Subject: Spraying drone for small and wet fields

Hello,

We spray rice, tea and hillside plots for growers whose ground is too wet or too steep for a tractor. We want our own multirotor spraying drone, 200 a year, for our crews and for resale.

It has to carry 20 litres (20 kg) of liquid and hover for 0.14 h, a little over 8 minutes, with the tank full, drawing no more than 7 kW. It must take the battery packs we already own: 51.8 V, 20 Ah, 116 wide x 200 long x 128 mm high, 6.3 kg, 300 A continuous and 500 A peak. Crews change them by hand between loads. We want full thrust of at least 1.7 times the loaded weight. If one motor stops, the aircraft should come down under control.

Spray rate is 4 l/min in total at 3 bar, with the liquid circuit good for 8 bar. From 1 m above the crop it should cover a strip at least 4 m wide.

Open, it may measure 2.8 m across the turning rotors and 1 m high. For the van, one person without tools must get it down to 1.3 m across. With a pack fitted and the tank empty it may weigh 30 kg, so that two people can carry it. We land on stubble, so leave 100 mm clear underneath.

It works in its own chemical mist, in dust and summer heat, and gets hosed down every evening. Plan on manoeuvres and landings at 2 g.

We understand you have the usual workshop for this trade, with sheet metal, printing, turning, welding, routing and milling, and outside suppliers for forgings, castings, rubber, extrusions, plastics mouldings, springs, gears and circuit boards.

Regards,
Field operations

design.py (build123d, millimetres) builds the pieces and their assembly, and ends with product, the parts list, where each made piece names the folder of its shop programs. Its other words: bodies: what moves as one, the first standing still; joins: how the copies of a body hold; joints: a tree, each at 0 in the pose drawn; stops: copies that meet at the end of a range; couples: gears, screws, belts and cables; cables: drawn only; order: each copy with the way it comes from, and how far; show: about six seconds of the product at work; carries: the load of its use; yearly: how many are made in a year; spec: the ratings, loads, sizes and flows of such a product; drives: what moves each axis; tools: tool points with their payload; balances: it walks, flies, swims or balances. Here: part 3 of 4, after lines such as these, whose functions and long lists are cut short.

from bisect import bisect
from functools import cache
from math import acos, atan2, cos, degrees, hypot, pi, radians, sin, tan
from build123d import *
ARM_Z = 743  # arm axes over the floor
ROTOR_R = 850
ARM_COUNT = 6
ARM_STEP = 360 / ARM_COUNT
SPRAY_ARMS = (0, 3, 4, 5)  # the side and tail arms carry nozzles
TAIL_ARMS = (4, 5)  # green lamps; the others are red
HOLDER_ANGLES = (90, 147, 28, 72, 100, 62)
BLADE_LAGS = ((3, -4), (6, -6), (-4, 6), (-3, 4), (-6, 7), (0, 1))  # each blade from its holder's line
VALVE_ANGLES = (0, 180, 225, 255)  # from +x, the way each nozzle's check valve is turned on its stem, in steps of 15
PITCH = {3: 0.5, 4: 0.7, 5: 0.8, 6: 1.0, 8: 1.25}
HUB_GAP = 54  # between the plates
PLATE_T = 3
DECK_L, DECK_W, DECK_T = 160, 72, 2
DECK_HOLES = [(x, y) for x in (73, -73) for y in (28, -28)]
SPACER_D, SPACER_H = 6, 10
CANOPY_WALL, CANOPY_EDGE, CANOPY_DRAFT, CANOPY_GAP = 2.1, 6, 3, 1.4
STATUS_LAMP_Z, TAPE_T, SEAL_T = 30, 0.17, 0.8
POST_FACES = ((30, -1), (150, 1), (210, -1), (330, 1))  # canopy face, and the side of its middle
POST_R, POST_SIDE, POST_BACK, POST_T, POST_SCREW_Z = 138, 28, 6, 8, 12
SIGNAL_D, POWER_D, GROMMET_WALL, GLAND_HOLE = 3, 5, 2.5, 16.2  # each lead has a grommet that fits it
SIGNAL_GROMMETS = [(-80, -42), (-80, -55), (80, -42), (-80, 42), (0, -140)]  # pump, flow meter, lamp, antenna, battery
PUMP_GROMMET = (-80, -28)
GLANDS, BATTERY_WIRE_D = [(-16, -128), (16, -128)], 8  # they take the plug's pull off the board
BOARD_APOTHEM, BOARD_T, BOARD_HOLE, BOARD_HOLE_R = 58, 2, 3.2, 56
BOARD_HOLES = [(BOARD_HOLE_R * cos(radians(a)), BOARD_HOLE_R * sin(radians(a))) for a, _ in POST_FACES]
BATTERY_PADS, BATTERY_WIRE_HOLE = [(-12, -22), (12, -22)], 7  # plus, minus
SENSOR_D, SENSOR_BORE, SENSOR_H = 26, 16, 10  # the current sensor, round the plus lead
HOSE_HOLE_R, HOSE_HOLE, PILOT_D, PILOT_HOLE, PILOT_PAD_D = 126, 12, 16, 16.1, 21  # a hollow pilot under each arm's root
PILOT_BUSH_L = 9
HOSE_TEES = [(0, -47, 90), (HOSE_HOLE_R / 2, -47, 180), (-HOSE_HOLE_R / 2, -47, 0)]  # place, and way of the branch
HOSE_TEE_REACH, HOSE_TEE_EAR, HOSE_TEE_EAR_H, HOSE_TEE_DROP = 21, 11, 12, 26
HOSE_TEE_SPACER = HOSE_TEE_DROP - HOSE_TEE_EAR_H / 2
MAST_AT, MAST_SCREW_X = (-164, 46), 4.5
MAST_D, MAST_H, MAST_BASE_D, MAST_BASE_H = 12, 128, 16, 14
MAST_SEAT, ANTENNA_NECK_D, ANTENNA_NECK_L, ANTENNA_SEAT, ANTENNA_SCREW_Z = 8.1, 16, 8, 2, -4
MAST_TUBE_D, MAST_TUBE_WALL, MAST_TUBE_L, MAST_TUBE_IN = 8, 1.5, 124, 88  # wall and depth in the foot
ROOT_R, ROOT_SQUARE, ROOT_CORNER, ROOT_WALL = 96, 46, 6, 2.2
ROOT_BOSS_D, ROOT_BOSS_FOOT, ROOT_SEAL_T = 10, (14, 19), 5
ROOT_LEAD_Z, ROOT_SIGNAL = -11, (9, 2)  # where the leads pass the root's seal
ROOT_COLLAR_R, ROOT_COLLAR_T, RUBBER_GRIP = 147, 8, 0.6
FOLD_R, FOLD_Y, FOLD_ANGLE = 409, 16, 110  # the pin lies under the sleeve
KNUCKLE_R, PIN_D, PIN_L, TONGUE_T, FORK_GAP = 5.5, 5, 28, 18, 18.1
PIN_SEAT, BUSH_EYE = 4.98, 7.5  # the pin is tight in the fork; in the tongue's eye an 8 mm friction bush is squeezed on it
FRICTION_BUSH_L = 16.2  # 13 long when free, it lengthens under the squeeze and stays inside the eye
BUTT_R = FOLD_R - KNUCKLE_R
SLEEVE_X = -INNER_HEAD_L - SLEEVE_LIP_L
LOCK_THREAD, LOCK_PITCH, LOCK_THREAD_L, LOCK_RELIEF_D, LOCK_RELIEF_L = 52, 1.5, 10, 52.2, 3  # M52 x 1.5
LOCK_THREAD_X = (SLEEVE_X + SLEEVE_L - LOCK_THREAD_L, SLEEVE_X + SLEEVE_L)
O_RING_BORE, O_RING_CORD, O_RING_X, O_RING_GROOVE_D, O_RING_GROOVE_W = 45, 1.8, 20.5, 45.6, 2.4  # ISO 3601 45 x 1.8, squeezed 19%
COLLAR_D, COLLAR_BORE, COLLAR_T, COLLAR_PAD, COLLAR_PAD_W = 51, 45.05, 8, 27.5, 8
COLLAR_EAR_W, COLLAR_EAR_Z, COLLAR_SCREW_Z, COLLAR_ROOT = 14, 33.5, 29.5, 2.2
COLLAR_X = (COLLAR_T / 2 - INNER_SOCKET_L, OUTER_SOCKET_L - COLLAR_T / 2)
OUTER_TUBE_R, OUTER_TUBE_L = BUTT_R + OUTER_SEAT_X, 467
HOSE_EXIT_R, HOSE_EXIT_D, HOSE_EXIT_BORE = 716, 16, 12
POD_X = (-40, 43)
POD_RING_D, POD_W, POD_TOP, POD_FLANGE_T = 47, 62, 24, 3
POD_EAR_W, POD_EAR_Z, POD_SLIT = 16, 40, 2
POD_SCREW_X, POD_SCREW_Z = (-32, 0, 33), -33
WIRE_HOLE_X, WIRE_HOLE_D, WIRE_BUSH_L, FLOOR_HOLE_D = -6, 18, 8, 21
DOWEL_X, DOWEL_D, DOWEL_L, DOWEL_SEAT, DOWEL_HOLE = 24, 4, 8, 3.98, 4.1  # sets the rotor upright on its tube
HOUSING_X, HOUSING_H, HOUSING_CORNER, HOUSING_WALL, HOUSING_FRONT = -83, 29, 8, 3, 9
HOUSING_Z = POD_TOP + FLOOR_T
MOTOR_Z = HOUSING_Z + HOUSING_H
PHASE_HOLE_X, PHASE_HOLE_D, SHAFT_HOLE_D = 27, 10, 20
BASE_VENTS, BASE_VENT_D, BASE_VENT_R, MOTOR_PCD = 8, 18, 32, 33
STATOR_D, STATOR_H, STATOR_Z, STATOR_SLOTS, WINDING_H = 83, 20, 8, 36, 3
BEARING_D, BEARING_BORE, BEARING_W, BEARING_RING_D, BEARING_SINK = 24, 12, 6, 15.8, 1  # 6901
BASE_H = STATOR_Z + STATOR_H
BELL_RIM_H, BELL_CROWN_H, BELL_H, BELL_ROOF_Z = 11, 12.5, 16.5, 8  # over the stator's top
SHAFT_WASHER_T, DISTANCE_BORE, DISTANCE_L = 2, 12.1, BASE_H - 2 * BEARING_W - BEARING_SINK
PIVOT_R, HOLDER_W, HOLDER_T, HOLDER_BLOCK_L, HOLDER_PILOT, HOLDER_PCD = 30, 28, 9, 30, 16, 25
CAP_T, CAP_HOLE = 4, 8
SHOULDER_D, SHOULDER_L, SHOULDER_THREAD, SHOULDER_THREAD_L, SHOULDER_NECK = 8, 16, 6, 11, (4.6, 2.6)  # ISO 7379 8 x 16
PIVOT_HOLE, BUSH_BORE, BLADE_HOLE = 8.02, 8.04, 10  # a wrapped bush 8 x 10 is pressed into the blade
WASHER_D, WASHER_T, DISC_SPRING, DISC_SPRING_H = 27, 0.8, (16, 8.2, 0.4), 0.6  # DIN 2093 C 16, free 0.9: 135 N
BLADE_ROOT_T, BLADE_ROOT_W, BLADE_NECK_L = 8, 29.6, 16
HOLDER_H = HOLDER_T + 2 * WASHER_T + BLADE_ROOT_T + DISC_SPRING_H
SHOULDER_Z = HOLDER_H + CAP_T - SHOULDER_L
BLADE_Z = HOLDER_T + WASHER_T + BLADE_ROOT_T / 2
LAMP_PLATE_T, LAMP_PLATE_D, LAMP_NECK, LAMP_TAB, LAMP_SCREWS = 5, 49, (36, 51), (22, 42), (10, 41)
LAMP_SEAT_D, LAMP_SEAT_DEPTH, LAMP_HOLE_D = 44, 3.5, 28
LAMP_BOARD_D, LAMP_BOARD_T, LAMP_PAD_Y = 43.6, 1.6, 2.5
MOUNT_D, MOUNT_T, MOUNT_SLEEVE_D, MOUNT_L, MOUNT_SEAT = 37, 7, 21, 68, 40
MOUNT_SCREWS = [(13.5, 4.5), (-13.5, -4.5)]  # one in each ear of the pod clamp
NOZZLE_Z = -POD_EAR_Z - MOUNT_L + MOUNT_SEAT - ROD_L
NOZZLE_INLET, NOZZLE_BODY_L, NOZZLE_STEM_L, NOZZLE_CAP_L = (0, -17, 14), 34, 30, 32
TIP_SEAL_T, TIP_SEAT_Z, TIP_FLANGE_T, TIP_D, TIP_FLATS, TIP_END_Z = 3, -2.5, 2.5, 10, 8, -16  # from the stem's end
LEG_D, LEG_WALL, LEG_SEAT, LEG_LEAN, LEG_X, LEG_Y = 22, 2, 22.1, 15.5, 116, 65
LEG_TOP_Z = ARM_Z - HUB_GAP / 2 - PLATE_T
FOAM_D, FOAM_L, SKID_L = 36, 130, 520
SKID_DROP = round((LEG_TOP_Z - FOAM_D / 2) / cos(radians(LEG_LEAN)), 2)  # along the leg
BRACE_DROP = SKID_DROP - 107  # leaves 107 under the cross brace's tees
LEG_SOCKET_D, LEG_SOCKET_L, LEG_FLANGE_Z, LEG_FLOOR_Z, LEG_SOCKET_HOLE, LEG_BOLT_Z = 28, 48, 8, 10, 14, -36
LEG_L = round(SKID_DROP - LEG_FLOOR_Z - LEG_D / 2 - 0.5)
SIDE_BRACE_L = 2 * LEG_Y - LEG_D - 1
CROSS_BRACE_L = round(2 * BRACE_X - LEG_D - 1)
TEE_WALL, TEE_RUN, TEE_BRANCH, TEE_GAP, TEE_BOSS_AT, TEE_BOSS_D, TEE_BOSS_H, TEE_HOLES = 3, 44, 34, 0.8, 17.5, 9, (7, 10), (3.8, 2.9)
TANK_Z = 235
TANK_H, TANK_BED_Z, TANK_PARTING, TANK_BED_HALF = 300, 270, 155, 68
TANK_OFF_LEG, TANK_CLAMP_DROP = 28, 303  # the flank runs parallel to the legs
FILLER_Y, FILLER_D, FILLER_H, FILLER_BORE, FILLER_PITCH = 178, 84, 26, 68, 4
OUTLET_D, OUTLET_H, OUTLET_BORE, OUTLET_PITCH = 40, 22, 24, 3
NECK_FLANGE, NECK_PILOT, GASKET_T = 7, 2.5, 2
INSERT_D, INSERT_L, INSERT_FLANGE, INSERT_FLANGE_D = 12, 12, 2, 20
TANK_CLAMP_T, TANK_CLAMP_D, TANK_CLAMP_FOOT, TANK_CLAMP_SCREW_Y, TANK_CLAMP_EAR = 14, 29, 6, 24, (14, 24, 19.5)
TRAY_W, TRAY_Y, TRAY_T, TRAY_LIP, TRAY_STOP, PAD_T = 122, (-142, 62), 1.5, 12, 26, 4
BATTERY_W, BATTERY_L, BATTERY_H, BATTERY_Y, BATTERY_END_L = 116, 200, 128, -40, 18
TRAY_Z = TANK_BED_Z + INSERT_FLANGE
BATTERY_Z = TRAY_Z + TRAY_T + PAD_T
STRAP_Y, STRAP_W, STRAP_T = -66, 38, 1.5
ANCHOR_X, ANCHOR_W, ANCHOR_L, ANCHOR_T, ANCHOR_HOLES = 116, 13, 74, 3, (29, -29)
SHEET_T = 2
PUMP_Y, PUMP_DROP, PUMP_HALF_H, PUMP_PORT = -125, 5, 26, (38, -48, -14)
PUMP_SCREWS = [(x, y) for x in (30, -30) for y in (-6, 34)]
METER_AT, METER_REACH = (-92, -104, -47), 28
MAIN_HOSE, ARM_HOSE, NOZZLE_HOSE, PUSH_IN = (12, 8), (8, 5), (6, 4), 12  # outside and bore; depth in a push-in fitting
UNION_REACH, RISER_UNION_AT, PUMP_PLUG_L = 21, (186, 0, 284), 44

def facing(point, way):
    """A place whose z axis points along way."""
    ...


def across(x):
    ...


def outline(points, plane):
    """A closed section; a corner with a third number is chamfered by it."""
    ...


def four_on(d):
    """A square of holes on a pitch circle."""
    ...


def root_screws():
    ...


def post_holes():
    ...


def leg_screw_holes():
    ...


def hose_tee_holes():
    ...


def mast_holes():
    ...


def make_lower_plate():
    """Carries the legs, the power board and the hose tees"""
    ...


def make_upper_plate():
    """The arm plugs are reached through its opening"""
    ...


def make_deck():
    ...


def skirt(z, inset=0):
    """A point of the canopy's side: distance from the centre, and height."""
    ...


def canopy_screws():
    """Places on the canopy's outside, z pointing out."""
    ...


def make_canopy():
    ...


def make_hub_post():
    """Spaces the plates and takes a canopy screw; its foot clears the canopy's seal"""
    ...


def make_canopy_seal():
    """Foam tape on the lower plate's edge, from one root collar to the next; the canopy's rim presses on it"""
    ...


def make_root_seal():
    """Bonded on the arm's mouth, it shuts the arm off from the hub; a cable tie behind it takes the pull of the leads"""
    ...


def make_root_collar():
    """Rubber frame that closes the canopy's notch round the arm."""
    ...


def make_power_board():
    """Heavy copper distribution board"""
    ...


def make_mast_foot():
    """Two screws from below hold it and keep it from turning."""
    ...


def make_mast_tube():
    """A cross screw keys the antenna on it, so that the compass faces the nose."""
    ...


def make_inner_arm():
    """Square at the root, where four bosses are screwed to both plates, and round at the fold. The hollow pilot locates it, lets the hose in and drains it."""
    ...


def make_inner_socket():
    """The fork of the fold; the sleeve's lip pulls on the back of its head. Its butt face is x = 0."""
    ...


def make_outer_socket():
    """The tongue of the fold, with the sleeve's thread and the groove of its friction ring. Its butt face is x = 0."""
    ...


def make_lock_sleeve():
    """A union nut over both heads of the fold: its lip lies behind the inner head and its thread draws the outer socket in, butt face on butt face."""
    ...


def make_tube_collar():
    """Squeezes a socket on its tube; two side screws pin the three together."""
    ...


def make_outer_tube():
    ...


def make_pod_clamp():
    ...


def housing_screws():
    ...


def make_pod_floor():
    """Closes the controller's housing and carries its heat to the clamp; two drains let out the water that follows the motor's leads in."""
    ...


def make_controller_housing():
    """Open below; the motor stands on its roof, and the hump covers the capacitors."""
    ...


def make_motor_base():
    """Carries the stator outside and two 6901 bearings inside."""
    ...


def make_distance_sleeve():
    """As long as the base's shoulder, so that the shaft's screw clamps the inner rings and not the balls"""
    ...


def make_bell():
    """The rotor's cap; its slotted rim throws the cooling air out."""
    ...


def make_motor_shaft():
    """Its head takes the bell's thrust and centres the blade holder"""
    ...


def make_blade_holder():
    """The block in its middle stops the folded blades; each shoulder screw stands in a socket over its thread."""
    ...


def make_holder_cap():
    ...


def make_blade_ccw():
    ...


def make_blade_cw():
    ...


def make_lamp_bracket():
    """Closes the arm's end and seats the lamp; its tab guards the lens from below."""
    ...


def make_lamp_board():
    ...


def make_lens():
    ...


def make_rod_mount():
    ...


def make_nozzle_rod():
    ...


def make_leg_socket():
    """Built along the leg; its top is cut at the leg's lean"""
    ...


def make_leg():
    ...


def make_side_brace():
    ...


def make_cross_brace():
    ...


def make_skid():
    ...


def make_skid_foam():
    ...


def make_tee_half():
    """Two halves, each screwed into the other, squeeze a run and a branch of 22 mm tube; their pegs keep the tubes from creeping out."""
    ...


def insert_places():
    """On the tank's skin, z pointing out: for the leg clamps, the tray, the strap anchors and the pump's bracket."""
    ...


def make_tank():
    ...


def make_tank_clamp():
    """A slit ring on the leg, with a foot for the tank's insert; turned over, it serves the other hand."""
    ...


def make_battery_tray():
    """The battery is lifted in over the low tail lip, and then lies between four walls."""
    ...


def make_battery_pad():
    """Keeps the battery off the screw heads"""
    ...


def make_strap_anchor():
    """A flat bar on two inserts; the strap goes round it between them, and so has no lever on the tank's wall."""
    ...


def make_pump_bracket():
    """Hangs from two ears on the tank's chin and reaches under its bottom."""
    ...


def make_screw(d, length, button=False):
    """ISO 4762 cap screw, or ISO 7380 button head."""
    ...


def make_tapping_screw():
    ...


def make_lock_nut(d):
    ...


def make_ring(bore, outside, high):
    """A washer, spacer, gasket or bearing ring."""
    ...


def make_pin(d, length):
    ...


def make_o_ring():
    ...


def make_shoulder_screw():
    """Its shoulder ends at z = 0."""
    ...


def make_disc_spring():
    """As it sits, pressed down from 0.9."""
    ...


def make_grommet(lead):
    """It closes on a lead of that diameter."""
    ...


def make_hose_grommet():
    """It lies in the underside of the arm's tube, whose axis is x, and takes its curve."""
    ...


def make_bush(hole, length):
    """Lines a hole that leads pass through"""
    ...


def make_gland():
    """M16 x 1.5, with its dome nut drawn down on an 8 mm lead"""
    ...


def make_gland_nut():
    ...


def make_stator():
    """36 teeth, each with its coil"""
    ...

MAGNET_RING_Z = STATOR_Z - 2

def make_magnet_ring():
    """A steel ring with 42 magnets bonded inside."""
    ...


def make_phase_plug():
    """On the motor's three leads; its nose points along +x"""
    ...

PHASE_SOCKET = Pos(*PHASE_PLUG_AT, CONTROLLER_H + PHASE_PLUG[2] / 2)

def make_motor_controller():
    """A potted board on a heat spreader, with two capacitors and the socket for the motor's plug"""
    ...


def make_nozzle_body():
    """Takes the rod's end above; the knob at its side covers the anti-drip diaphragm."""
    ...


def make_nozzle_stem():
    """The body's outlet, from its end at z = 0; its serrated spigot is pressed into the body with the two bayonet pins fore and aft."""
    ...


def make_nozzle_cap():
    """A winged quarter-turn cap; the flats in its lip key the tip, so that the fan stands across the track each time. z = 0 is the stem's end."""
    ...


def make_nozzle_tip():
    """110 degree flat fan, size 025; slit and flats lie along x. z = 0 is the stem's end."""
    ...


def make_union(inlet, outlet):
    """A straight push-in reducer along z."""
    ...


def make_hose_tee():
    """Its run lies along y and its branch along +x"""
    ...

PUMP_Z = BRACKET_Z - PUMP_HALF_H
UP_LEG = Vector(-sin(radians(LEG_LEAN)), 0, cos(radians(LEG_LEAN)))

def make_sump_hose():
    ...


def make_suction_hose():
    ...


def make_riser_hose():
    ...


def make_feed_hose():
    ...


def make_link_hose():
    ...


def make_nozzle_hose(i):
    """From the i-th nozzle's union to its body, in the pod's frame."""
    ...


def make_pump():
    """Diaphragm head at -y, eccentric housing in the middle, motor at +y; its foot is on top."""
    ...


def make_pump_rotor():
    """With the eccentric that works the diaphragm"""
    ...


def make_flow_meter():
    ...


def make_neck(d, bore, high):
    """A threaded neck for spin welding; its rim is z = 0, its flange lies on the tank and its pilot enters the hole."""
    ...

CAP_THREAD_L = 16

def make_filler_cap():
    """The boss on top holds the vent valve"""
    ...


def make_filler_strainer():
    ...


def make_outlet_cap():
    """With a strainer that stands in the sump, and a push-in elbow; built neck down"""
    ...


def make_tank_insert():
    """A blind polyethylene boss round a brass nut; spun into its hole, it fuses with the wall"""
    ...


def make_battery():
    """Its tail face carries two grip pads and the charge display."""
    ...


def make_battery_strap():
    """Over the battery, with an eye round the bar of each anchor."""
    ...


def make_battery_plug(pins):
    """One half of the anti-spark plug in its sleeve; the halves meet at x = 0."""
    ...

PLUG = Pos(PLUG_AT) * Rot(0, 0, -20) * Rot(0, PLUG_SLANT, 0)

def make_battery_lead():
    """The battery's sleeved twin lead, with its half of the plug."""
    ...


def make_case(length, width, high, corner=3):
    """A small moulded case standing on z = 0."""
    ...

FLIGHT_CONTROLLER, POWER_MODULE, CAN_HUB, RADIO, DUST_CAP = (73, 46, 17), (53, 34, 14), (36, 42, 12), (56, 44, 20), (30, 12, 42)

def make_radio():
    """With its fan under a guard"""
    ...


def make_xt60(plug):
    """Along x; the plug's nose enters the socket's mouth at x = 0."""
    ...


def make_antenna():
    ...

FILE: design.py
def make_status_lamp():
    with BuildPart() as lamp:
        revolve(outline([(0, 0), (12.5, 0), (12.5, 8, 1.5), (6, 8), (5, 6.5), (3.5, 6.5), (2.5, 9), (0, 9.5)], Plane.XZ), Axis.Z)
    return lamp.part


def make_pump_plug():
    """A screwed watertight connector in the pump's lead."""
    end = PUMP_PLUG_L / 2
    with BuildPart() as plug:
        revolve(outline([(0, -end), (4, -end), (5.5, -16), (5.5, -8), (7, -8), (7, 8), (5.5, 8), (5.5, 16), (4, end), (0, end)], Plane.XZ), Axis.Z)
    return plug.part


TIED_LEADS = (-13, -9)  # beside the leg's axis


def make_cable_tie():
    with BuildPart() as tie:
        with BuildSketch():
            with BuildSketch(mode=Mode.PRIVATE) as bundle:
                Circle(LEG_D / 2)
                with Locations(TIED_LEADS):
                    Circle(6)
                make_hull()
            offset(bundle.sketch, 1.2)
            add(bundle.sketch, mode=Mode.SUBTRACT)
            with Locations((0, -LEG_D / 2 - 2.6)):
                Rectangle(6, 4)
        extrude(amount=4.8)
    return tie.part


LEAD_TIE_W = 3.6


def make_lead_tie():
    """Drawn tight round an arm's two power leads"""
    with BuildPart() as tie:
        with BuildSketch():
            SlotCenterToCenter(POWER_D, POWER_D + 2.4)
            with Locations((0, POWER_D / 2 + 2.5)):
                Rectangle(5, 4)
            SlotCenterToCenter(POWER_D, POWER_D, mode=Mode.SUBTRACT)
        extrude(amount=LEAD_TIE_W)
    return tie.part


def make_skid_plug():
    shank = LEG_D / 2 - LEG_WALL + 0.05
    with BuildPart() as plug:
        revolve(outline([(0, 4), (LEG_D / 2, 4, 2), (LEG_D / 2, 0), (shank, 0), (shank, -14, 1), (6.5, -14), (6.5, 1.5), (0, 1.5)], Plane.XZ), Axis.Z)
    return plug.part


# ================================================================ places
UP, DOWN, OUT, IN, LEFT, RIGHT = (0, 0, 1), (0, 0, -1), (1, 0, 0), (-1, 0, 0), (0, 1, 0), (0, -1, 0)
UPSIDE_DOWN = Rot(180, 0, 0)
ALONG_X = across(0).location  # z along +x, y upward
HUB = Pos(0, 0, ARM_Z)
INSIDE_Z, BELLY_Z, TOP_Z = -HUB_GAP / 2, -HUB_GAP / 2 - PLATE_T, HUB_GAP / 2 + PLATE_T
BOARD_Z, DECK_Z = INSIDE_Z + SPACER_H, TOP_Z + SPACER_H
ARMS = [HUB * Rot(0, 0, k * ARM_STEP) for k in range(ARM_COUNT)]
FOLDS = [arm * Pos(BUTT_R, 0, 0) for arm in ARMS]
PODS = [arm * Pos(ROTOR_R, 0, 0) for arm in ARMS]
MOTORS = [pod * Pos(0, 0, MOTOR_Z) for pod in PODS]
ROTORS = [motor * Rot(0, 0, angle - k * ARM_STEP) for k, (motor, angle) in enumerate(zip(MOTORS, HOLDER_ANGLES))]
HOLDERS = [rotor * Pos(0, 0, BASE_H + BELL_H) for rotor in ROTORS]
PIVOTS = [holder * Rot(0, 0, turn) * Pos(PIVOT_R, 0, 0) for holder in HOLDERS for turn in (0, 180)]
BLADES = [pivot * Pos(0, 0, BLADE_Z) * Rot(0, 0, BLADE_LAGS[i // 2][i % 2]) for i, pivot in enumerate(PIVOTS)]
LAMPS = [pod * Pos(POD_X[1], 0, 0) * ALONG_X for pod in PODS]
COLLARS = [fold * Pos(x, 0, 0) * ALONG_X for fold in FOLDS for x in COLLAR_X]
SPRAY_PODS = [PODS[k] for k in SPRAY_ARMS]
SPRAY_BODIES = [Pos(0, 0, NOZZLE_Z) * Rot(0, 0, angle - k * ARM_STEP) for k, angle in zip(SPRAY_ARMS, VALVE_ANGLES)]  # in their pods' frames
SPRAY_UNIONS = [facing((-54, -6, -137), (0.56, -0.1, -0.83)) if k in TAIL_ARMS else facing((-40, -8, -96), (0.7, -0.2, -0.69)) for k in SPRAY_ARMS]
NOZZLES = [pod * body for pod, body in zip(SPRAY_PODS, SPRAY_BODIES)]
STEMS = [Pos(nozzle.position) * Pos(0, 0, -NOZZLE_BODY_L - NOZZLE_STEM_L) for nozzle in NOZZLES]  # all square to the track
UNIONS = [pod * union for pod, union in zip(SPRAY_PODS, SPRAY_UNIONS)]
SIDES = [Rot(0, 0, turn) * Pos(LEG_X, 0, LEG_TOP_Z) * Rot(0, -LEG_LEAN, 0) for turn in (0, 180)]  # x outward, z up the legs
LEGS = [side * Pos(0, y, 0) for side in SIDES for y in (LEG_Y, -LEG_Y)]
TANK = Pos(0, 0, TANK_Z)
INSERTS = [TANK * place for place in insert_places()]
PUMP = TANK * Pos(0, PUMP_Y, PUMP_Z)
FILLER = TANK * Pos(0, FILLER_Y, TANK_BED_Z + FILLER_H)
OUTLET = TANK * Pos(0, 0, -OUTLET_H) * UPSIDE_DOWN
CANOPY = HUB * Pos(0, 0, INSIDE_Z)
MAST = HUB * Pos(*MAST_AT, INSIDE_Z)
ANTENNA = MAST * Pos(0, 0, MAST_H - MAST_TUBE_IN + MAST_TUBE_L - ANTENNA_SEAT)
STATUS_LAMP = CANOPY * Rot(0, 0, 270) * Pos(skirt(STATUS_LAMP_Z, -TAPE_T)[0], 0, STATUS_LAMP_Z) * Rot(0, 90 - CANOPY_DRAFT, 0)
PUMP_PLUG = facing((-178, -100, 433), (0, 0.12, 1))
DUST_CAP_AT = Pos(38, -186, 484) * Rot(0, 32, 0)
TEES = [HUB * Pos(x, y, BELLY_Z - HOSE_TEE_DROP) * Rot(0, 0, way) for x, y, way in HOSE_TEES]
MODULES = [HUB * Rot(0, 0, bearing) * Pos(r, 0, TOP_Z) for bearing, r in ((270, 106), (150, 113), (90, 106))]  # power module, CAN hub, radio


def tee_at(frame, point, run, branch):
    return frame * Plane(origin=point, x_dir=run, z_dir=Vector(run).cross(Vector(branch))).location


def lying(at, along, bearing_zero):
    return Plane(origin=at, x_dir=bearing_zero, z_dir=along).location


def level_with(side):
    return Pos((side * Pos(0, 0, -BRACE_DROP)).position) * Rot(0, 0, 0 if side.position.X > 0 else 180)


TUBE_TEES = [*(tee_at(leg, (0, 0, -SKID_DROP), LEFT, UP) for leg in LEGS),
             *(tee_at(leg, (0, 0, -BRACE_DROP), UP, (RIGHT, LEFT)[i % 2]) for i, leg in enumerate(LEGS)),
             *(tee_at(level_with(side), (0, 0, 0), LEFT, IN) for side in SIDES)]
TEE_HALVES = [tee * turn for tee in TUBE_TEES for turn in (Pos(), Rot(0, 180, 0))]
TANK_CLAMPS = [leg * Pos(0, 0, -TANK_CLAMP_DROP) * (Pos(), UPSIDE_DOWN)[i % 2] for i, leg in enumerate(LEGS)]
SKID_ENDS = [side * facing((0, end * SKID_L / 2, -SKID_DROP), (0, end, 0)) for side in SIDES for end in (1, -1)]


def on(frames, *places):
    return [frame * place for frame in frames for place in places or [Pos()]]


def spots(points, z, turn=Pos()):
    return [HUB * Pos(x, y, z) * turn for x, y in points]


def circle_of(d, z, turn=Pos()):
    return [Pos(x, y, z) * turn for x, y in four_on(d)]


BEARING_PLACES = on(MOTORS, Pos(0, 0, BEARING_SINK), Pos(0, 0, BASE_H - BEARING_W))
LAMP_FLOOR = LAMP_PLATE_T - LAMP_SEAT_DEPTH
LENSES = on(LAMPS, Pos(0, 0, LAMP_FLOOR + LAMP_BOARD_T))
XT60_PLACES = on(ARMS, Pos(BOARD_APOTHEM, 0, BOARD_Z + BOARD_T))

PLACES = {
    "Lower plate": [HUB * Pos(0, 0, BELLY_Z)],
    "Upper plate": [HUB * Pos(0, 0, HUB_GAP / 2)],
    "Deck": [HUB * Pos(0, 0, DECK_Z)],
    "Canopy": [CANOPY],
    "Hub post": [CANOPY * Rot(0, 0, face) * Pos(POST_R, side * POST_SIDE) for face, side in POST_FACES],
    "Post screw": spots(post_holes(), BELLY_Z, UPSIDE_DOWN) + spots(post_holes(), TOP_Z),
    "Sealing washer": on([CANOPY], *canopy_screws()),
    "Canopy screw": on(on([CANOPY], *canopy_screws()), Pos(0, 0, 0.85 * SEAL_T)),
    "Canopy seal": on(ARMS, Pos(0, 0, INSIDE_Z)),
    "Root screw": spots(root_screws(), BELLY_Z, UPSIDE_DOWN) + spots(root_screws(), TOP_Z),
    "Signal grommet": spots(SIGNAL_GROMMETS, BELLY_Z),
    "Pump grommet": spots([PUMP_GROMMET], BELLY_Z),
    "Gland": spots(GLANDS, INSIDE_Z),
    "Gland nut": spots(GLANDS, BELLY_Z, UPSIDE_DOWN),
    "Spacer": spots(BOARD_HOLES, INSIDE_Z) + spots(DECK_HOLES, TOP_Z),
    "Spacer screw": spots(BOARD_HOLES, BELLY_Z, UPSIDE_DOWN) + spots(DECK_HOLES, HUB_GAP / 2, UPSIDE_DOWN),
    "Board screw": spots(BOARD_HOLES, BOARD_Z + BOARD_T) + spots(DECK_HOLES, DECK_Z + DECK_T),
    "Power board": [HUB * Pos(0, 0, BOARD_Z)],
    "Current sensor": spots(BATTERY_PADS[:1], BOARD_Z + BOARD_T),
    "Arm socket": XT60_PLACES,
    "Arm plug": XT60_PLACES,
    "Flight controller": [HUB * Pos(0, 0, DECK_Z + DECK_T)],
    "Power module": MODULES[:1],
    "CAN hub": MODULES[1:2],
    "Radio": MODULES[2:],
    "Status lamp": [STATUS_LAMP],
    "Mast foot": [MAST],
    "Mast screw": spots(mast_holes(), BELLY_Z, UPSIDE_DOWN),
    "Mast tube": [MAST * Pos(0, 0, MAST_H - MAST_TUBE_IN)],
    "Antenna": [ANTENNA],
    "Antenna screw": [ANTENNA * facing((0, ANTENNA_NECK_D / 2, ANTENNA_SCREW_Z), LEFT)],
    "Inner arm": on(ARMS, Pos(ROOT_R, 0, 0)),
    "Root collar": on(ARMS, Pos(ROOT_COLLAR_R, 0, 0) * ALONG_X),
    "Root seal": on(ARMS, Pos(ROOT_R - ROOT_SEAL_T, 0, 0) * ALONG_X),
    "Pilot bush": on(ARMS, Pos(HOSE_HOLE_R, 0, BELLY_Z)),
    "Lead tie": on(ARMS, Pos(ROOT_R - ROOT_SEAL_T - LEAD_TIE_W, 0, ROOT_LEAD_Z) * ALONG_X),
    "Inner socket": FOLDS,
    "Outer socket": FOLDS,
    "Friction bush": on(FOLDS, Pos(KNUCKLE_R, FOLD_Y, -FRICTION_BUSH_L / 2)),
    "Sleeve ring": on(FOLDS, Pos(O_RING_X, 0, 0) * ALONG_X),
    "Hinge pin": on(FOLDS, Pos(KNUCKLE_R, FOLD_Y, -PIN_L / 2)),
    "Lock sleeve": on(FOLDS, Pos(SLEEVE_X, 0, 0)),
    "Tube collar": COLLARS,
    "Collar screw": on(COLLARS, facing((-COLLAR_EAR_W / 2, -COLLAR_SCREW_Z, 0), IN)),
    "Peg screw": on(COLLARS, facing((COLLAR_PAD, 0, 0), OUT), facing((-COLLAR_PAD, 0, 0), IN)),
    "Outer tube": on(ARMS, Pos(OUTER_TUBE_R, 0, 0)),
    "Hose grommet": on(ARMS, Pos(HOSE_EXIT_R, 0, 0)),
    "Pod clamp": PODS,
    "Pod dowel": on(PODS, Pos(DOWEL_X, 0, POD_TOP - DOWEL_L)),
    "Wire bush": on(PODS, Pos(WIRE_HOLE_X, 0, POD_TOP) * UPSIDE_DOWN),

    "Pod clamp screw": on(PODS, *(facing((x, -POD_EAR_W / 2, POD_SCREW_Z), RIGHT) for x in POD_SCREW_X)),
    "Pod floor": on(PODS, Pos(0, 0, POD_TOP)),
    "Controller housing": on(PODS, Pos(0, 0, HOUSING_Z)),
    "Lead bush": on(MOTORS, Pos(PHASE_HOLE_X, 0, -HOUSING_WALL)),
    "Motor controller": on(PODS, Pos(0, 0, HOUSING_Z)),
    "Phase plug": on(PODS, Pos(0, 0, HOUSING_Z) * PHASE_SOCKET),
    "Floor screw": on(PODS, *(Pos(x, y, POD_TOP) * UPSIDE_DOWN for x, y in housing_screws()[:2])),
    "Housing screw": on(PODS, *(Pos(x, y, POD_TOP - POD_FLANGE_T) * UPSIDE_DOWN for x, y in housing_screws()[2:])),
    "Motor base": MOTORS,
    "Motor screw": on(MOTORS, *circle_of(MOTOR_PCD, -HOUSING_WALL, UPSIDE_DOWN)),
    "Stator": on(MOTORS, Pos(0, 0, STATOR_Z)),
    "Bearing outer ring": BEARING_PLACES,
    "Bearing inner ring": BEARING_PLACES,
    "Magnet ring": on(ROTORS, Pos(0, 0, MAGNET_RING_Z)),
    "Bell": on(ROTORS, Pos(0, 0, BASE_H)),
    "Motor shaft": ROTORS,
    "Distance sleeve": on(ROTORS, Pos(0, 0, BEARING_SINK + BEARING_W)),
    "Shaft washer": on(ROTORS, Pos(0, 0, BEARING_SINK - SHAFT_WASHER_T)),
    "Shaft screw": on(ROTORS, Pos(0, 0, BEARING_SINK - SHAFT_WASHER_T) * UPSIDE_DOWN),
    "Blade holder": HOLDERS,
    "Holder cap": on(HOLDERS, Pos(0, 0, HOLDER_H)),
    "Holder screw": on(HOLDERS, *circle_of(HOLDER_PCD, HOLDER_H + CAP_T)),
    "Blade bolt": on(PIVOTS, Pos(0, 0, SHOULDER_Z)),
    "Blade washer": on(PIVOTS, Pos(0, 0, HOLDER_T), Pos(0, 0, BLADE_Z + BLADE_ROOT_T / 2)),
    "Blade spring": on(PIVOTS, Pos(0, 0, HOLDER_H - DISC_SPRING_H)),
    "Blade bush": on(BLADES, Pos(0, 0, -BLADE_ROOT_T / 2)),
    "Blade CW": [place for i, place in enumerate(BLADES) if i // 2 % 2 == 0],
    "Blade CCW": [place for i, place in enumerate(BLADES) if i // 2 % 2 == 1],
    "Lamp bracket": LAMPS,
    "Lamp screw": on(LAMPS, *(Pos(side * LAMP_SCREWS[0], LAMP_SCREWS[1], LAMP_PLATE_T) for side in (1, -1))),
    "Lamp board": on(LAMPS, Pos(0, 0, LAMP_FLOOR)),
    "Red lens": [place for k, place in enumerate(LENSES) if k not in TAIL_ARMS],
    "Green lens": [LENSES[k] for k in TAIL_ARMS],
    "Rod mount": on(SPRAY_PODS, Pos(0, 0, -POD_EAR_Z)),
    "Mount screw": on(SPRAY_PODS, *(Pos(x, y, -POD_EAR_Z - MOUNT_T) * UPSIDE_DOWN for x, y in MOUNT_SCREWS)),
    "Nozzle rod": on(SPRAY_PODS, Pos(0, 0, NOZZLE_Z)),
    "Nozzle body": NOZZLES,
    "Nozzle stem": STEMS,
    "Nozzle cap": STEMS,
    "Tip seal": on(STEMS, Pos(0, 0, TIP_SEAT_Z)),
    "Nozzle tip": STEMS,
    "Nozzle union": UNIONS,
    "Side nozzle hose": SPRAY_PODS[:2],
    "Left nozzle hose": SPRAY_PODS[2:3],
    "Right nozzle hose": SPRAY_PODS[3:],
    "Leg socket": LEGS,
    "Leg socket screw": spots(leg_screw_holes(), INSIDE_Z),
    "Leg": on(LEGS, Pos(0, 0, -LEG_FLOOR_Z - LEG_L)),
    "Leg bolt": on(LEGS, facing((0, LEG_SOCKET_D / 2, LEG_BOLT_Z), LEFT)),
    "Leg nut": on(LEGS, facing((0, -LEG_SOCKET_D / 2, LEG_BOLT_Z), RIGHT)),
    "Side brace": on(SIDES, lying((0, -SIDE_BRACE_L / 2, -BRACE_DROP), LEFT, OUT)),
    "Cross brace": [lying((-CROSS_BRACE_L / 2, 0, level_with(SIDES[0]).position.Z), OUT, UP)],
    "Skid": on(SIDES, lying((0, -SKID_L / 2, -SKID_DROP), LEFT, OUT)),
    "Skid foam": on(SKID_ENDS, Pos(0, 0, -FOAM_L)),
    "Skid plug": SKID_ENDS,
    "Tee half": TEE_HALVES,
    "Tee screw": on(TEE_HALVES, Pos(TEE_BOSS_AT, TEE_BOSS_AT, TEE_BOSS_H[0])),
    "Tank": [TANK],
    "Tank insert": INSERTS,
    "Tank clamp": TANK_CLAMPS,
    "Tank clamp screw": on(TANK_CLAMPS, facing((TANK_CLAMP_EAR[0] / 2, TANK_CLAMP_EAR[2], 0), OUT)),
    "Tank screw": on(INSERTS[:4], Pos(0, 0, INSERT_FLANGE + TANK_CLAMP_FOOT)),
    "Insert screw": [insert * Pos(0, 0, INSERT_FLANGE + thickness)
                     for i, thickness in ((4, TRAY_T), (8, ANCHOR_T), (12, SHEET_T)) for insert in INSERTS[i:i + 4]],
    "Filler neck": [FILLER],
    "Outlet neck": [OUTLET],
    "Filler strainer": [FILLER],
    "Filler gasket": [FILLER],
    "Filler cap": [FILLER],
    "Outlet gasket": [OUTLET],
    "Outlet cap": [OUTLET],
    "Battery tray": [TANK * Pos(0, 0, TRAY_Z)],
    "Battery pad": [TANK * Pos(0, 0, TRAY_Z + TRAY_T)],
    "Battery": [TANK * Pos(0, BATTERY_Y, BATTERY_Z)],
    "Strap anchor": [TANK * Pos(0, STRAP_Y, TANK_H + INSERT_FLANGE) * Rot(0, 0, turn) * Pos(ANCHOR_X, 0) for turn in (0, 180)],
    "Battery strap": [TANK * Pos(0, STRAP_Y, 0)],
    "Battery lead": [Pos()],
    "Battery plug": [PLUG * Rot(0, 0, 180)],
    "Dust cap": [DUST_CAP_AT],
    "Pump bracket": [TANK],
    "Pump": [PUMP],
    "Pump rotor": [PUMP],
    "Pump screw": [PUMP * Pos(x, y, PUMP_HALF_H + SHEET_T) for x, y in PUMP_SCREWS],
    "Pump plug": [PUMP_PLUG],
    "Cable tie": on(LEGS[2:3], *(Pos(0, 0, -drop) * UPSIDE_DOWN for drop in (90, 222))),
    "Flow meter": [TANK * Pos(METER_AT)],
    "Sump hose": [TANK],
    "Suction hose": [TANK],
    "Riser hose": [TANK],
    "Riser union": [TANK * facing(RISER_UNION_AT, UP_LEG)],
    "Feed hose": [TANK],
    "Hose tee": TEES,
    "Link hose": [TEES[0] * facing((0, side * (HOSE_TEE_REACH - PUSH_IN), 0), (0, side, 0)) for side in (-1, 1)],
    "Hose tee spacer": spots(hose_tee_holes(), BELLY_Z - HOSE_TEE_SPACER),
    "Hose tee screw": spots(hose_tee_holes(), BELLY_Z - HOSE_TEE_SPACER - HOSE_TEE_EAR_H, UPSIDE_DOWN),
    "Hose tee nut": spots(hose_tee_holes(), INSIDE_Z),
}


def placed(name, piece):
    return [place * piece for place in PLACES[name]]


if __name__ == "__main__":
    assembly = Compound(children=[
        *placed("Lower plate", make_lower_plate()),  # Lower plate
        *placed("Upper plate", make_upper_plate()),  # Upper plate
        *placed("Deck", make_deck()),  # Deck
        *placed("Canopy", make_canopy()),  # Canopy
        *placed("Hub post", make_hub_post()),  # Hub post
        *placed("Post screw", make_screw(3, 10, True)),  # Post screw
        *placed("Sealing washer", make_ring(3.1, 7, SEAL_T)),  # Sealing washer
        *placed("Canopy screw", make_screw(3, 8, True)),  # Canopy screw
        *placed("Canopy seal", make_canopy_seal()),  # Canopy seal
        *placed("Root screw", make_screw(5, 12, True)),  # Root screw
        *placed("Signal grommet", make_grommet(SIGNAL_D)),  # Signal grommet
        *placed("Pump grommet", make_grommet(POWER_D)),  # Pump grommet
        *placed("Gland", make_gland()),  # Gland
        *placed("Gland nut", make_gland_nut()),  # Gland nut
        *placed("Spacer", make_ring(3, SPACER_D, SPACER_H)),  # Spacer
        *placed("Spacer screw", make_screw(3, 8, True)),  # Spacer screw
        *placed("Board screw", make_screw(3, 6, True)),  # Board screw
        *placed("Power board", make_power_board()),  # Power board
        *placed("Current sensor", make_ring(SENSOR_BORE, SENSOR_D, SENSOR_H)),  # Current sensor
        *placed("Arm socket", make_xt60(False)),  # Arm socket
        *placed("Arm plug", make_xt60(True)),  # Arm plug
        *placed("Flight controller", make_case(*FLIGHT_CONTROLLER)),  # Flight controller
        *placed("Power module", make_case(*POWER_MODULE)),  # Power module
        *placed("CAN hub", make_case(*CAN_HUB)),  # CAN hub
        *placed("Radio", make_radio()),  # Radio
        *placed("Status lamp", make_status_lamp()),  # Status lamp
        *placed("Mast foot", make_mast_foot()),  # Mast foot
        *placed("Mast screw", make_screw(3, 10, True)),  # Mast screw
        *placed("Mast tube", make_mast_tube()),  # Mast tube
        *placed("Antenna", make_antenna()),  # Antenna
        *placed("Antenna screw", make_screw(3, 16, True)),  # Antenna screw
        *placed("Inner arm", make_inner_arm()),  # Inner arm
        *placed("Root collar", make_root_collar()),  # Root collar
        *placed("Root seal", make_root_seal()),  # Root seal
        *placed("Pilot bush", make_bush(HOSE_HOLE, PILOT_BUSH_L)),  # Pilot bush
        *placed("Lead tie", make_lead_tie()),  # Lead tie
        *placed("Inner socket", make_inner_socket()),  # Inner socket
        *placed("Outer socket", make_outer_socket()),  # Outer socket
        *placed("Friction bush", make_ring(PIN_D - 0.2, BUSH_EYE + 0.1, FRICTION_BUSH_L)),  # Friction bush
        *placed("Sleeve ring", make_o_ring()),  # Sleeve ring
        *placed("Hinge pin", make_pin(PIN_D, PIN_L)),  # Hinge pin
        *placed("Lock sleeve", make_lock_sleeve()),  # Lock sleeve
        *placed("Tube collar", make_tube_collar()),  # Tube collar
        *placed("Collar screw", make_screw(3, 14)),  # Collar screw
        *placed("Peg screw", make_screw(3, 10, True)),  # Peg screw
        *placed("Outer tube", make_outer_tube()),  # Outer tube
        *placed("Hose grommet", make_hose_grommet()),  # Hose grommet
        *placed("Pod clamp", make_pod_clamp()),  # Pod clamp
        *placed("Pod dowel", make_pin(DOWEL_D, DOWEL_L)),  # Pod dowel
        *placed("Wire bush", make_bush(WIRE_HOLE_D, WIRE_BUSH_L)),  # Wire bush
        *placed("Pod clamp screw", make_screw(4, 16)),  # Pod clamp screw
        *placed("Pod floor", make_pod_floor()),  # Pod floor
        *placed("Controller housing", make_controller_housing()),  # Controller housing
        *placed("Lead bush", make_bush(PHASE_HOLE_D, HOUSING_WALL)),  # Lead bush
        *placed("Motor controller", make_motor_controller()),  # Motor controller
        *placed("Phase plug", make_phase_plug()),  # Phase plug
        *placed("Floor screw", make_screw(3, 8, True)),  # Floor screw
        *placed("Housing screw", make_screw(3, 12)),  # Housing screw
        *placed("Motor base", make_motor_base()),  # Motor base
        *placed("Motor screw", make_screw(4, 12)),  # Motor screw
        *placed("Stator", make_stator()),  # Stator
        *placed("Bearing outer ring", make_ring(BEARING_RING_D + 0.2, BEARING_D, BEARING_W)),  # Bearing outer ring
        *placed("Bearing inner ring", make_ring(BEARING_BORE, BEARING_RING_D, BEARING_W)),  # Bearing inner ring
        *placed("Magnet ring", make_magnet_ring()),  # Magnet ring
        *placed("Bell", make_bell()),  # Bell
        *placed("Motor shaft", make_motor_shaft()),  # Motor shaft
        *placed("Distance sleeve", make_distance_sleeve()),  # Distance sleeve
        *placed("Shaft washer", make_ring(5.3, 15, SHAFT_WASHER_T)),  # Shaft washer
        *placed("Shaft screw", make_screw(5, 12, True)),  # Shaft screw
        *placed("Blade holder", make_blade_holder()),  # Blade holder
        *placed("Holder cap", make_holder_cap()),  # Holder cap
        *placed("Holder screw", make_screw(3, 30, True)),  # Holder screw
        *placed("Blade bolt", make_shoulder_screw()),  # Blade bolt
        *placed("Blade washer", make_ring(DISC_SPRING[1], WASHER_D, WASHER_T)),  # Blade washer
        *placed("Blade spring", make_disc_spring()),  # Blade spring
        *placed("Blade bush", make_ring(BUSH_BORE, BLADE_HOLE + 0.05, BLADE_ROOT_T)),  # Blade bush
        *placed("Blade CW", make_blade_cw()),  # Blade CW
        *placed("Blade CCW", make_blade_ccw()),  # Blade CCW
        *placed("Lamp bracket", make_lamp_bracket()),  # Lamp bracket
        *placed("Lamp screw", make_screw(3, 12, True)),  # Lamp screw
        *placed("Lamp board", make_lamp_board()),  # Lamp board
        *placed("Red lens", make_lens()),  # Red lens
        *placed("Green lens", make_lens()),  # Green lens
        *placed("Rod mount", make_rod_mount()),  # Rod mount
        *placed("Mount screw", make_screw(3, 16)),  # Mount screw
        *placed("Nozzle rod", make_nozzle_rod()),  # Nozzle rod
        *placed("Nozzle body", make_nozzle_body()),  # Nozzle body
        *placed("Nozzle stem", make_nozzle_stem()),  # Nozzle stem
        *placed("Nozzle cap", make_nozzle_cap()),  # Nozzle cap
        *placed("Tip seal", make_ring(7, 15, TIP_SEAL_T)),  # Tip seal
        *placed("Nozzle tip", make_nozzle_tip()),  # Nozzle tip
        *placed("Nozzle union", make_union(ARM_HOSE, NOZZLE_HOSE)),  # Nozzle union
        *placed("Side nozzle hose", make_nozzle_hose(0)),  # Side nozzle hose
        *placed("Left nozzle hose", make_nozzle_hose(2)),  # Left nozzle hose
        *placed("Right nozzle hose", make_nozzle_hose(3)),  # Right nozzle hose
        *placed("Leg socket", make_leg_socket()),  # Leg socket
        *placed("Leg socket screw", make_screw(4, 12)),  # Leg socket screw
        *placed("Leg", make_leg()),  # Leg
        *placed("Leg bolt", make_screw(4, 35)),  # Leg bolt
        *placed("Leg nut", make_lock_nut(4)),  # Leg nut
        *placed("Side brace", make_side_brace()),  # Side brace
        *placed("Cross brace", make_cross_brace()),  # Cross brace
        *placed("Skid", make_skid()),  # Skid
        *placed("Skid foam", make_skid_foam()),  # Skid foam
        *placed("Skid plug", make_skid_plug()),  # Skid plug
        *placed("Tee half", make_tee_half()),  # Tee half
        *placed("Tee screw", make_tapping_screw()),  # Tee screw
        *placed("Tank", make_tank()),  # Tank
        *placed("Tank insert", make_tank_insert()),  # Tank insert
        *placed("Tank clamp", make_tank_clamp()),  # Tank clamp
        *placed("Tank clamp screw", make_screw(4, 14)),  # Tank clamp screw
        *placed("Tank screw", make_screw(5, 16)),  # Tank screw
        *placed("Insert screw", make_screw(5, 12, True)),  # Insert screw
        *placed("Filler neck", make_neck(FILLER_D, FILLER_BORE, FILLER_H)),  # Filler neck
        *placed("Outlet neck", make_neck(OUTLET_D, OUTLET_BORE, OUTLET_H)),  # Outlet neck
        *placed("Filler strainer", make_filler_strainer()),  # Filler strainer
        *placed("Filler gasket", make_ring(FILLER_BORE + 4, FILLER_D - 1, GASKET_T)),  # Filler gasket
        *placed("Filler cap", make_filler_cap()),  # Filler cap
        *placed("Outlet gasket", make_ring(OUTLET_BORE + 4, OUTLET_D - 1, GASKET_T)),  # Outlet gasket
        *placed("Outlet cap", make_outlet_cap()),  # Outlet cap
        *placed("Battery tray", make_battery_tray()),  # Battery tray
        *placed("Battery pad", make_battery_pad()),  # Battery pad
        *placed("Battery", make_battery()),  # Battery
        *placed("Strap anchor", make_strap_anchor()),  # Strap anchor
        *placed("Battery strap", make_battery_strap()),  # Battery strap
        *placed("Battery lead", make_battery_lead()),  # Battery lead
        *placed("Battery plug", make_battery_plug(True)),  # Battery plug
        *placed("Dust cap", make_case(*DUST_CAP)),  # Dust cap
        *placed("Pump bracket", make_pump_bracket()),  # Pump bracket
        *placed("Pump", make_pump()),  # Pump
        *placed("Pump rotor", make_pump_rotor()),  # Pump rotor
        *placed("Pump screw", make_screw(4, 10, True)),  # Pump screw
        *placed("Pump plug", make_pump_plug()),  # Pump plug
        *placed("Cable tie", make_cable_tie()),  # Cable tie
        *placed("Flow meter", make_flow_meter()),  # Flow meter
        *placed("Sump hose", make_sump_hose()),  # Sump hose
        *placed("Suction hose", make_suction_hose()),  # Suction hose
        *placed("Riser hose", make_riser_hose()),  # Riser hose
        *placed("Riser union", make_union(MAIN_HOSE, ARM_HOSE)),  # Riser union
        *placed("Feed hose", make_feed_hose()),  # Feed hose
        *placed("Hose tee", make_hose_tee()),  # Hose tee
        *placed("Link hose", make_link_hose()),  # Link hose
        *placed("Hose tee spacer", make_ring(3.2, SPACER_D, HOSE_TEE_SPACER)),  # Hose tee spacer
        *placed("Hose tee screw", make_screw(3, 40)),  # Hose tee screw
        *placed("Hose tee nut", make_lock_nut(3)),  # Hose tee nut
    ])


# ================================================================ product
def named(name, first=0, last=None):
    return [f"{name}-{i + 1}" for i in range(len(PLACES[name]))][first:last]


def share(name, k, parts=ARM_COUNT):
    """The copies of a piece that belong to the k-th of so many arms, legs or tees."""
    each = len(PLACES[name]) // parts
    return named(name, k * each, (k + 1) * each)


def one(name, k=0):
    return f"{name}-{k + 1}"


def lens_of(k):
    return one("Green lens", TAIL_ARMS.index(k)) if k in TAIL_ARMS else one("Red lens", k)


def blade_of(i):
    return one("Blade CCW" if i // 2 % 2 else "Blade CW", i // 4 * 2 + i % 2)


def point(frame, *at):
    return [round(v, 3) for v in (frame * Pos(*at)).position] if at else [round(v, 3) for v in frame.position]


def way(frame, direction):
    return [round(v, 6) for v in ((frame * Pos(direction)).position - frame.position).normalized()]


def thread(male, d, start, end, pitch=None):
    return {"male": male, "d": d, "pitch": pitch or PITCH[d], "from": list(start), "to": list(end)}


def made(material, finish, **more):
    return {"material": material, "finish": finish, **more}


def bought(name, material, finish, grams, **more):
    return {"bought": name, "material": material, "finish": finish, "grams": grams, **more}


def standard(name):
    return {"bought": name, "material": "stainless steel 304", "finish": "stainless steel"}


def bought_hose(size, grams):
    return bought(f"polyurethane hose {size[0]} x {size[1]}, 10 bar", "TPU", CLEAR_HOSE, grams, tube=size[0], flexible=True)


ALLOY, SHEET = "aluminium 6061-T6", "aluminium 5052-H32"
LAMINATE = "phenolic laminate"
NYLON = "PA6-GF30"
CAST = "aluminium A356"
BLACK, SILVER, CARBON, DARK = "black anodised", "anodised aluminium", "#17191f plastic", "black plastic"
TANK_WHITE, CLEAR_HOSE, BLADE_BLUE = "#c9d6ee plastic", "#d5dfdc plastic", "#34507e plastic"
MOTOR = "frameless brushless outrunner motor 8320, 100 KV, 52 V, 80 A, 3.4 N m"
GLAND = "nylon cable gland M16 x 1.5 with lock nut, for an 8 mm lead"
PUMP_UNIT = "brushless motor 52 V 60 W with diaphragm pump head, 5 l/min, 8 bar, IP67, with controller"
BATTERY = "lithium polymer battery pack in a hard case, 14S 51.8 V 20 Ah 15C, 300 A, 500 A peak, with BMS protection, CAN data, fuse, thermistor and lead"
NOZZLE = "spray nozzle body with anti-drip diaphragm valve and indexing bayonet stem, 6 mm push-in, 10 bar"

PIECES = {
    "Lower plate": made(LAMINATE, CARBON),
    "Upper plate": made(LAMINATE, CARBON),
    "Deck": made(LAMINATE, CARBON),
    "Canopy": made("ASA", "#f01420 plastic"),
    "Hub post": made(ALLOY, BLACK),
    "Root collar": made("rubber EPDM", "black rubber"),
    "Root seal": made("rubber EPDM", "black rubber"),
    "Power board": made("FR4", "green"),
    "Mast foot": made(ALLOY, BLACK),
    "Mast tube": made(LAMINATE, CARBON),
    "Inner arm": made(CAST, "#17191f paint"),
    "Inner socket": made(ALLOY, BLACK),
    "Outer socket": made(ALLOY, BLACK, threads=[thread(True, LOCK_THREAD, *((x, 0, 0) for x in LOCK_THREAD_X), LOCK_PITCH)]),
    "Lock sleeve": made(ALLOY, BLACK, threads=[thread(False, LOCK_THREAD, *((x - SLEEVE_X, 0, 0) for x in LOCK_THREAD_X), LOCK_PITCH)]),
    "Tube collar": made(ALLOY, BLACK),
    "Outer tube": made(LAMINATE, CARBON),
    "Pod clamp": made(ALLOY, SILVER),
    "Pod floor": made(SHEET, BLACK),
    "Controller housing": made(ALLOY, SILVER),
    "Motor base": made(ALLOY, SILVER),
    "Bell": made(ALLOY, SILVER),
    "Motor shaft": made("stainless steel 303", "stainless steel"),
    "Distance sleeve": made(ALLOY, "plain aluminium"),
    "Blade holder": made(ALLOY, SILVER),
    "Holder cap": made(ALLOY, SILVER),
    "Blade CW": made(NYLON, BLADE_BLUE),
    "Blade CCW": made(NYLON, BLADE_BLUE),
    "Lamp bracket": made(ALLOY, SILVER),
    "Lamp board": made("FR4", "white"),
    "Red lens": made("PC", "#f0607c plastic", folder="lens"),
    "Green lens": made("PC", "#12e682 plastic", folder="lens"),
    "Rod mount": made(ALLOY, BLACK),
    "Nozzle rod": made(LAMINATE, CARBON),
    "Leg socket": made(ALLOY, BLACK),
    "Leg": made(LAMINATE, CARBON),
    "Side brace": made(LAMINATE, CARBON),
    "Cross brace": made(LAMINATE, CARBON),
    "Skid": made(LAMINATE, CARBON),
    "Skid foam": made("foam", "#2c3340 foam"),
    "Tee half": made(NYLON, DARK),
    "Tank": made("HDPE", TANK_WHITE),
    "Tank clamp": made(ALLOY, BLACK),
    "Battery tray": made(SHEET, SILVER),
    "Battery pad": made("rubber EPDM", "black rubber"),
    "Strap anchor": made(SHEET, BLACK),
    "Pump bracket": made(SHEET, BLACK),

    # Every screw in a metal thread that has no lock nut goes in with medium threadlocker.
    "Post screw": standard("ISO7380 M3x10"),
    "Canopy screw": standard("ISO7380 M3x8"),
    "Root screw": standard("ISO7380 M5x12"),
    "Spacer screw": standard("ISO7380 M3x8"),
    "Board screw": standard("ISO7380 M3x6"),
    "Mast screw": standard("ISO7380 M3x10"),
    "Antenna screw": standard("ISO7380 M3x16"),
    "Hinge pin": bought("hardened dowel pin 5 m6 x 28, martensitic stainless, ISO 8734 C1", "stainless steel 420", "stainless steel", 4.3),
    "Friction bush": bought("polyurethane rubber friction bush 5 x 8 x 13, 90 Shore A", "rubber", "black rubber", 0.5),
    "Sleeve ring": {"bought": f"ORING {O_RING_BORE}x{O_RING_CORD}", "material": "rubber EPDM", "finish": "black rubber"},
    "Pod dowel": standard("ISO2338 4x8"),
    "Collar screw": standard("ISO4762 M3x14"),
    "Peg screw": standard("ISO7380 M3x10"),
    "Pod clamp screw": standard("ISO4762 M4x16"),
    "Floor screw": standard("ISO7380 M3x8"),
    "Housing screw": standard("ISO4762 M3x12"),
    "Motor screw": standard("ISO4762 M4x12"),
    "Shaft screw": standard("ISO7380 M5x12"),
    "Holder screw": standard("ISO7380 M3x30"),
    "Blade bolt": bought("shoulder screw 8 x 16, M6, ISO 7379, 12.9, zinc flake", "alloy steel 42CrMo4", "zinc steel", 13.5,
                         threads=[thread(True, SHOULDER_THREAD, (0, 0, -SHOULDER_NECK[1]), (0, 0, -SHOULDER_THREAD_L))]),
    "Blade bush": bought("wrapped plain bush 8 x 10 x 8, bronze with PTFE lining, ISO 3547", "phosphor bronze", "bronze", 1.7),
    "Blade spring": bought("disc spring DIN 2093 C 16 x 8.2 x 0.4, free height 0.9", "stainless spring steel 301", "stainless steel", 0.5, flexible=True),
    "Lamp screw": standard("ISO7380 M3x12"),
    "Mount screw": standard("ISO4762 M3x16"),
    "Leg socket screw": standard("ISO4762 M4x12"),
    "Leg bolt": standard("ISO4762 M4x35"),
    "Leg nut": standard("ISO10511 M4"),
    "Tee screw": standard("TAPPING 3.5x16"),
    "Tank clamp screw": standard("ISO4762 M4x14"),
    "Tank screw": standard("ISO4762 M5x16"),
    "Insert screw": standard("ISO7380 M5x12"),
    "Pump screw": standard("ISO7380 M4x10"),
    "Hose tee spacer": bought("aluminium spacer sleeve 3.2 x 6 x 20", "aluminium", "plain aluminium", 1.1),
    "Hose tee screw": standard("ISO4762 M3x40"),
    "Hose tee nut": standard("ISO10511 M3"),
    "Bearing outer ring": {"bought": "BEARING 6901"},
    "Bearing inner ring": {"bought": "BEARING 6901"},
    "Shaft washer": bought("thick washer DIN7349 M5, 5.3 x 15 x 2", "stainless steel 304", "stainless steel", 2.4),
    "Blade washer": bought("nylon friction washer for folding propellers, 8.2 x 27 x 0.8", "PA6", DARK, 0.5),
    "Sealing washer": bought("rubber sealing washer 3.1 x 7 x 0.8", "rubber EPDM", "black rubber", 0.05),
    "Spacer": bought("aluminium round spacer M3 x 10, threaded, outside 6", "aluminium", "plain aluminium", 0.6,
                     threads=[thread(False, 3, (0, 0, 0), (0, 0, SPACER_H))]),
    "Canopy seal": bought("self-adhesive closed-cell EPDM foam tape 6 x 2, cut to 105", "foam", "black foam", 0.2),
    "Signal grommet": bought("snap-in rubber grommet for an 8 mm hole, bore 3, 3 mm panel", "rubber EPDM", "black rubber", 0.4, flexible=True),
    "Pump grommet": bought("snap-in rubber grommet for a 10 mm hole, bore 5, 3 mm panel", "rubber EPDM", "black rubber", 0.6, flexible=True),
    "Hose grommet": bought("snap-in rubber grommet for a 16 mm hole, bore 12, 2 mm panel", "rubber EPDM", "black rubber", 0.7, flexible=True),
    "Lead bush": bought("rubber cable bush for a 10 mm hole", "rubber", "black rubber", 0.2),
    "Pilot bush": bought("rubber cable bush for a 12 mm hole, bore 10, 9 long", "rubber", "black rubber", 0.4),
    "Wire bush": bought("rubber cable bush for an 18 mm hole, bore 16, 8 long", "rubber", "black rubber", 0.7),
    "Lead tie": bought("cable tie 3.6 x 100, nylon, 180 N", "PA6", DARK, 0.3, flexible=True),
    "Gland": bought(GLAND, "PA6", DARK, 6.4, threads=[thread(True, 16, (0, 0, 0), (0, 0, -8), 1.5)]),
    "Gland nut": bought(GLAND, "PA6", DARK, 1.3, threads=[thread(False, 16, (0, 0, 0), (0, 0, 5), 1.5)]),
    "Arm socket": bought("XT60PW board socket, 60 A", "PA6", "yellow plastic", 4),
    "Arm plug": bought("XT60 cable plug, 60 A", "PA6", "yellow plastic", 4),
    "Phase plug": bought("keyed motor plug, three 4 mm gold contacts, 80 A", "PA6", "yellow plastic", 6),
    "Current sensor": bought("Hall current sensor, ring type, 400 A, 5 V", "PBT-GF30", "#2a4cb0 plastic", 12),
    "Flight controller": bought("agricultural flight controller with inertial sensors and barometer, 5 V 5 W", "aluminium", "dark grey paint", 90),
    "Power module": bought("power module 60 V to 5 V and 12 V, 30 W, fused, with voltage sensing", "aluminium", "black paint", 45),
    "CAN hub": bought("CAN hub module, 5 V", "ABS", DARK, 30),
    "Radio": bought("radio receiver and video link module with fan, 12 V 8 W", "aluminium", "black paint", 75),
    "Status lamp": bought("LED status lamp module 5 V 1 W, self-adhesive, with a socket for its lead", "PC", DARK, 12),
    "Antenna": bought("GNSS antenna and compass module, 5 V", "ASA", "#e2e4f4 plastic", 45,
                      threads=[thread(False, 3, (0, -MAST_SEAT / 2, ANTENNA_SCREW_Z), (0, -ANTENNA_NECK_D / 2, ANTENNA_SCREW_Z))]),
    "Stator": bought(MOTOR, "electrical steel", "copper", 330),
    "Magnet ring": bought(MOTOR, "steel", "black paint", 230),
    "Motor controller": bought("potted FOC speed controller 14S, 80 A, with 12 V lamp output", "FR4", DARK, 95),
    "Nozzle body": bought(NOZZLE, "PA6", DARK, 26),
    "Nozzle stem": bought(NOZZLE, "PA6", DARK, 6),
    "Nozzle cap": bought("quarter-turn bayonet nozzle cap with snap detent, slotted for flat fan tips", "acetal (POM)", "#10b888 plastic", 9),
    "Tip seal": bought("nozzle seat gasket 7 x 15 x 3", "rubber FKM", "black rubber", 0.7),
    "Nozzle tip": bought("flat fan spray tip 110-025", "acetal (POM)", "yellow plastic", 2),
    "Nozzle union": bought("push-in reducing union 8 to 6 mm, 10 bar", "acetal (POM)", "#1c3c8c plastic", 7),
    "Riser union": bought("push-in reducing union 12 to 8 mm, 10 bar", "acetal (POM)", "#1c2448 plastic", 14),
    "Hose tee": bought("push-in tee 8 mm, 10 bar", "acetal (POM)", DARK, 12),
    "Sump hose": bought_hose(MAIN_HOSE, 11),
    "Suction hose": bought_hose(MAIN_HOSE, 8),
    "Riser hose": bought_hose(MAIN_HOSE, 35),
    "Feed hose": bought_hose(ARM_HOSE, 13),
    "Link hose": bought_hose(ARM_HOSE, 1.3),
    "Side nozzle hose": bought_hose(NOZZLE_HOSE, 3.3),
    "Left nozzle hose": bought_hose(NOZZLE_HOSE, 2.6),
    "Right nozzle hose": bought_hose(NOZZLE_HOSE, 2.6),
    "Skid plug": bought("tube end plug for tube dia. 22 x 2", "LDPE", DARK, 3),
    "Tank insert": bought("blind spin-weld boss with moulded-in brass thread M5", "HDPE", TANK_WHITE, 4.5,
                          threads=[thread(False, 5, (0, 0, INSERT_FLANGE), (0, 0, 2 - INSERT_L))]),

    "Filler neck": bought("spin-weld tank neck 84 x 4", "HDPE", TANK_WHITE, 55,
                          threads=[thread(True, FILLER_D, (0, 0, 0), (0, 0, -CAP_THREAD_L), FILLER_PITCH)]),
    "Outlet neck": bought("spin-weld tank neck 40 x 3", "HDPE", TANK_WHITE, 20,
                          threads=[thread(True, OUTLET_D, (0, 0, 0), (0, 0, -CAP_THREAD_L), OUTLET_PITCH)]),
    "Filler strainer": bought("tank filler strainer basket 68 mm", "PP", "white plastic", 18),
    "Filler gasket": bought("flat gasket 72 x 83 x 2", "rubber EPDM", "black rubber", 3),
    "Filler cap": bought("tank screw cap 84 x 4 with vent valve", "PP", "#2a6cc0 plastic", 45,
                         threads=[thread(False, FILLER_D, (0, 0, 0), (0, 0, -CAP_THREAD_L), FILLER_PITCH)]),
    "Outlet gasket": bought("flat gasket 28 x 39 x 2", "rubber EPDM", "black rubber", 1.4),
    "Outlet cap": bought("tank outlet cap 40 x 3 with strainer and 12 mm push-in elbow", "PP", "white plastic", 24,
                         threads=[thread(False, OUTLET_D, (0, 0, 0), (0, 0, -CAP_THREAD_L), OUTLET_PITCH)]),
    "Battery": bought(BATTERY, "ABS", "#aab4d6 plastic", 6250),
    "Battery strap": bought("hook-and-loop battery strap 38 mm", "fabric", "#141c34 fabric", 25, flexible=True),
    "Battery lead": bought(BATTERY, "PA6", "#1e2a48 plastic", 130),
    "Battery plug": bought("anti-spark battery connector, 10 mm contacts and two data pins, 250 A, 400 A peak, sleeved", "PA6", "#1e2a48 plastic", 70),
    "Dust cap": bought("tethered dust cap for the battery connector", "rubber", "#28385c rubber", 9),
    "Pump": bought(PUMP_UNIT, "PA6", "#141828 plastic", 300, threads=[thread(False, 4, (x, y, PUMP_HALF_H), (x, y, PUMP_HALF_H - 9)) for x, y in PUMP_SCREWS]),
    "Pump rotor": bought(PUMP_UNIT, "steel", "steel", 88),
    "Pump plug": bought("watertight in-line cable connector, 3 pins, 5 A", "PA6", DARK, 8),
    "Cable tie": bought("cable tie 4.8 x 200, nylon, 220 N", "PA6", "white plastic", 1, flexible=True),
    "Flow meter": bought("turbine flow meter 0.3 to 6 l/min, Hall sensor 5 V with socket, 12 mm push-in", "acetal (POM)", "#d4dcf0 plastic", 36),
}
for name, piece in PIECES.items():
    if "bought" not in piece:
        piece.setdefault("folder", name.lower().replace(" ", "_"))

# ---------------------------------------------------------------- what moves
ON_OUTER_ARM = ("Outer socket", "Friction bush", "Sleeve ring", "Outer tube", "Hose grommet", "Pod clamp", "Pod dowel", "Wire bush", "Pod clamp screw", "Pod floor",
                "Controller housing", "Lead bush", "Motor controller", "Phase plug", "Floor screw", "Housing screw",
                "Motor base", "Motor screw", "Stator", "Bearing outer ring", "Lamp bracket", "Lamp screw", "Lamp board")
ON_NOZZLE = ("Rod mount", "Mount screw", "Nozzle rod", "Nozzle body", "Nozzle stem", "Nozzle cap", "Tip seal", "Nozzle tip", "Nozzle union")
NOZZLE_HOSES = [*named("Side nozzle hose"), "Left nozzle hose-1", "Right nozzle hose-1"]
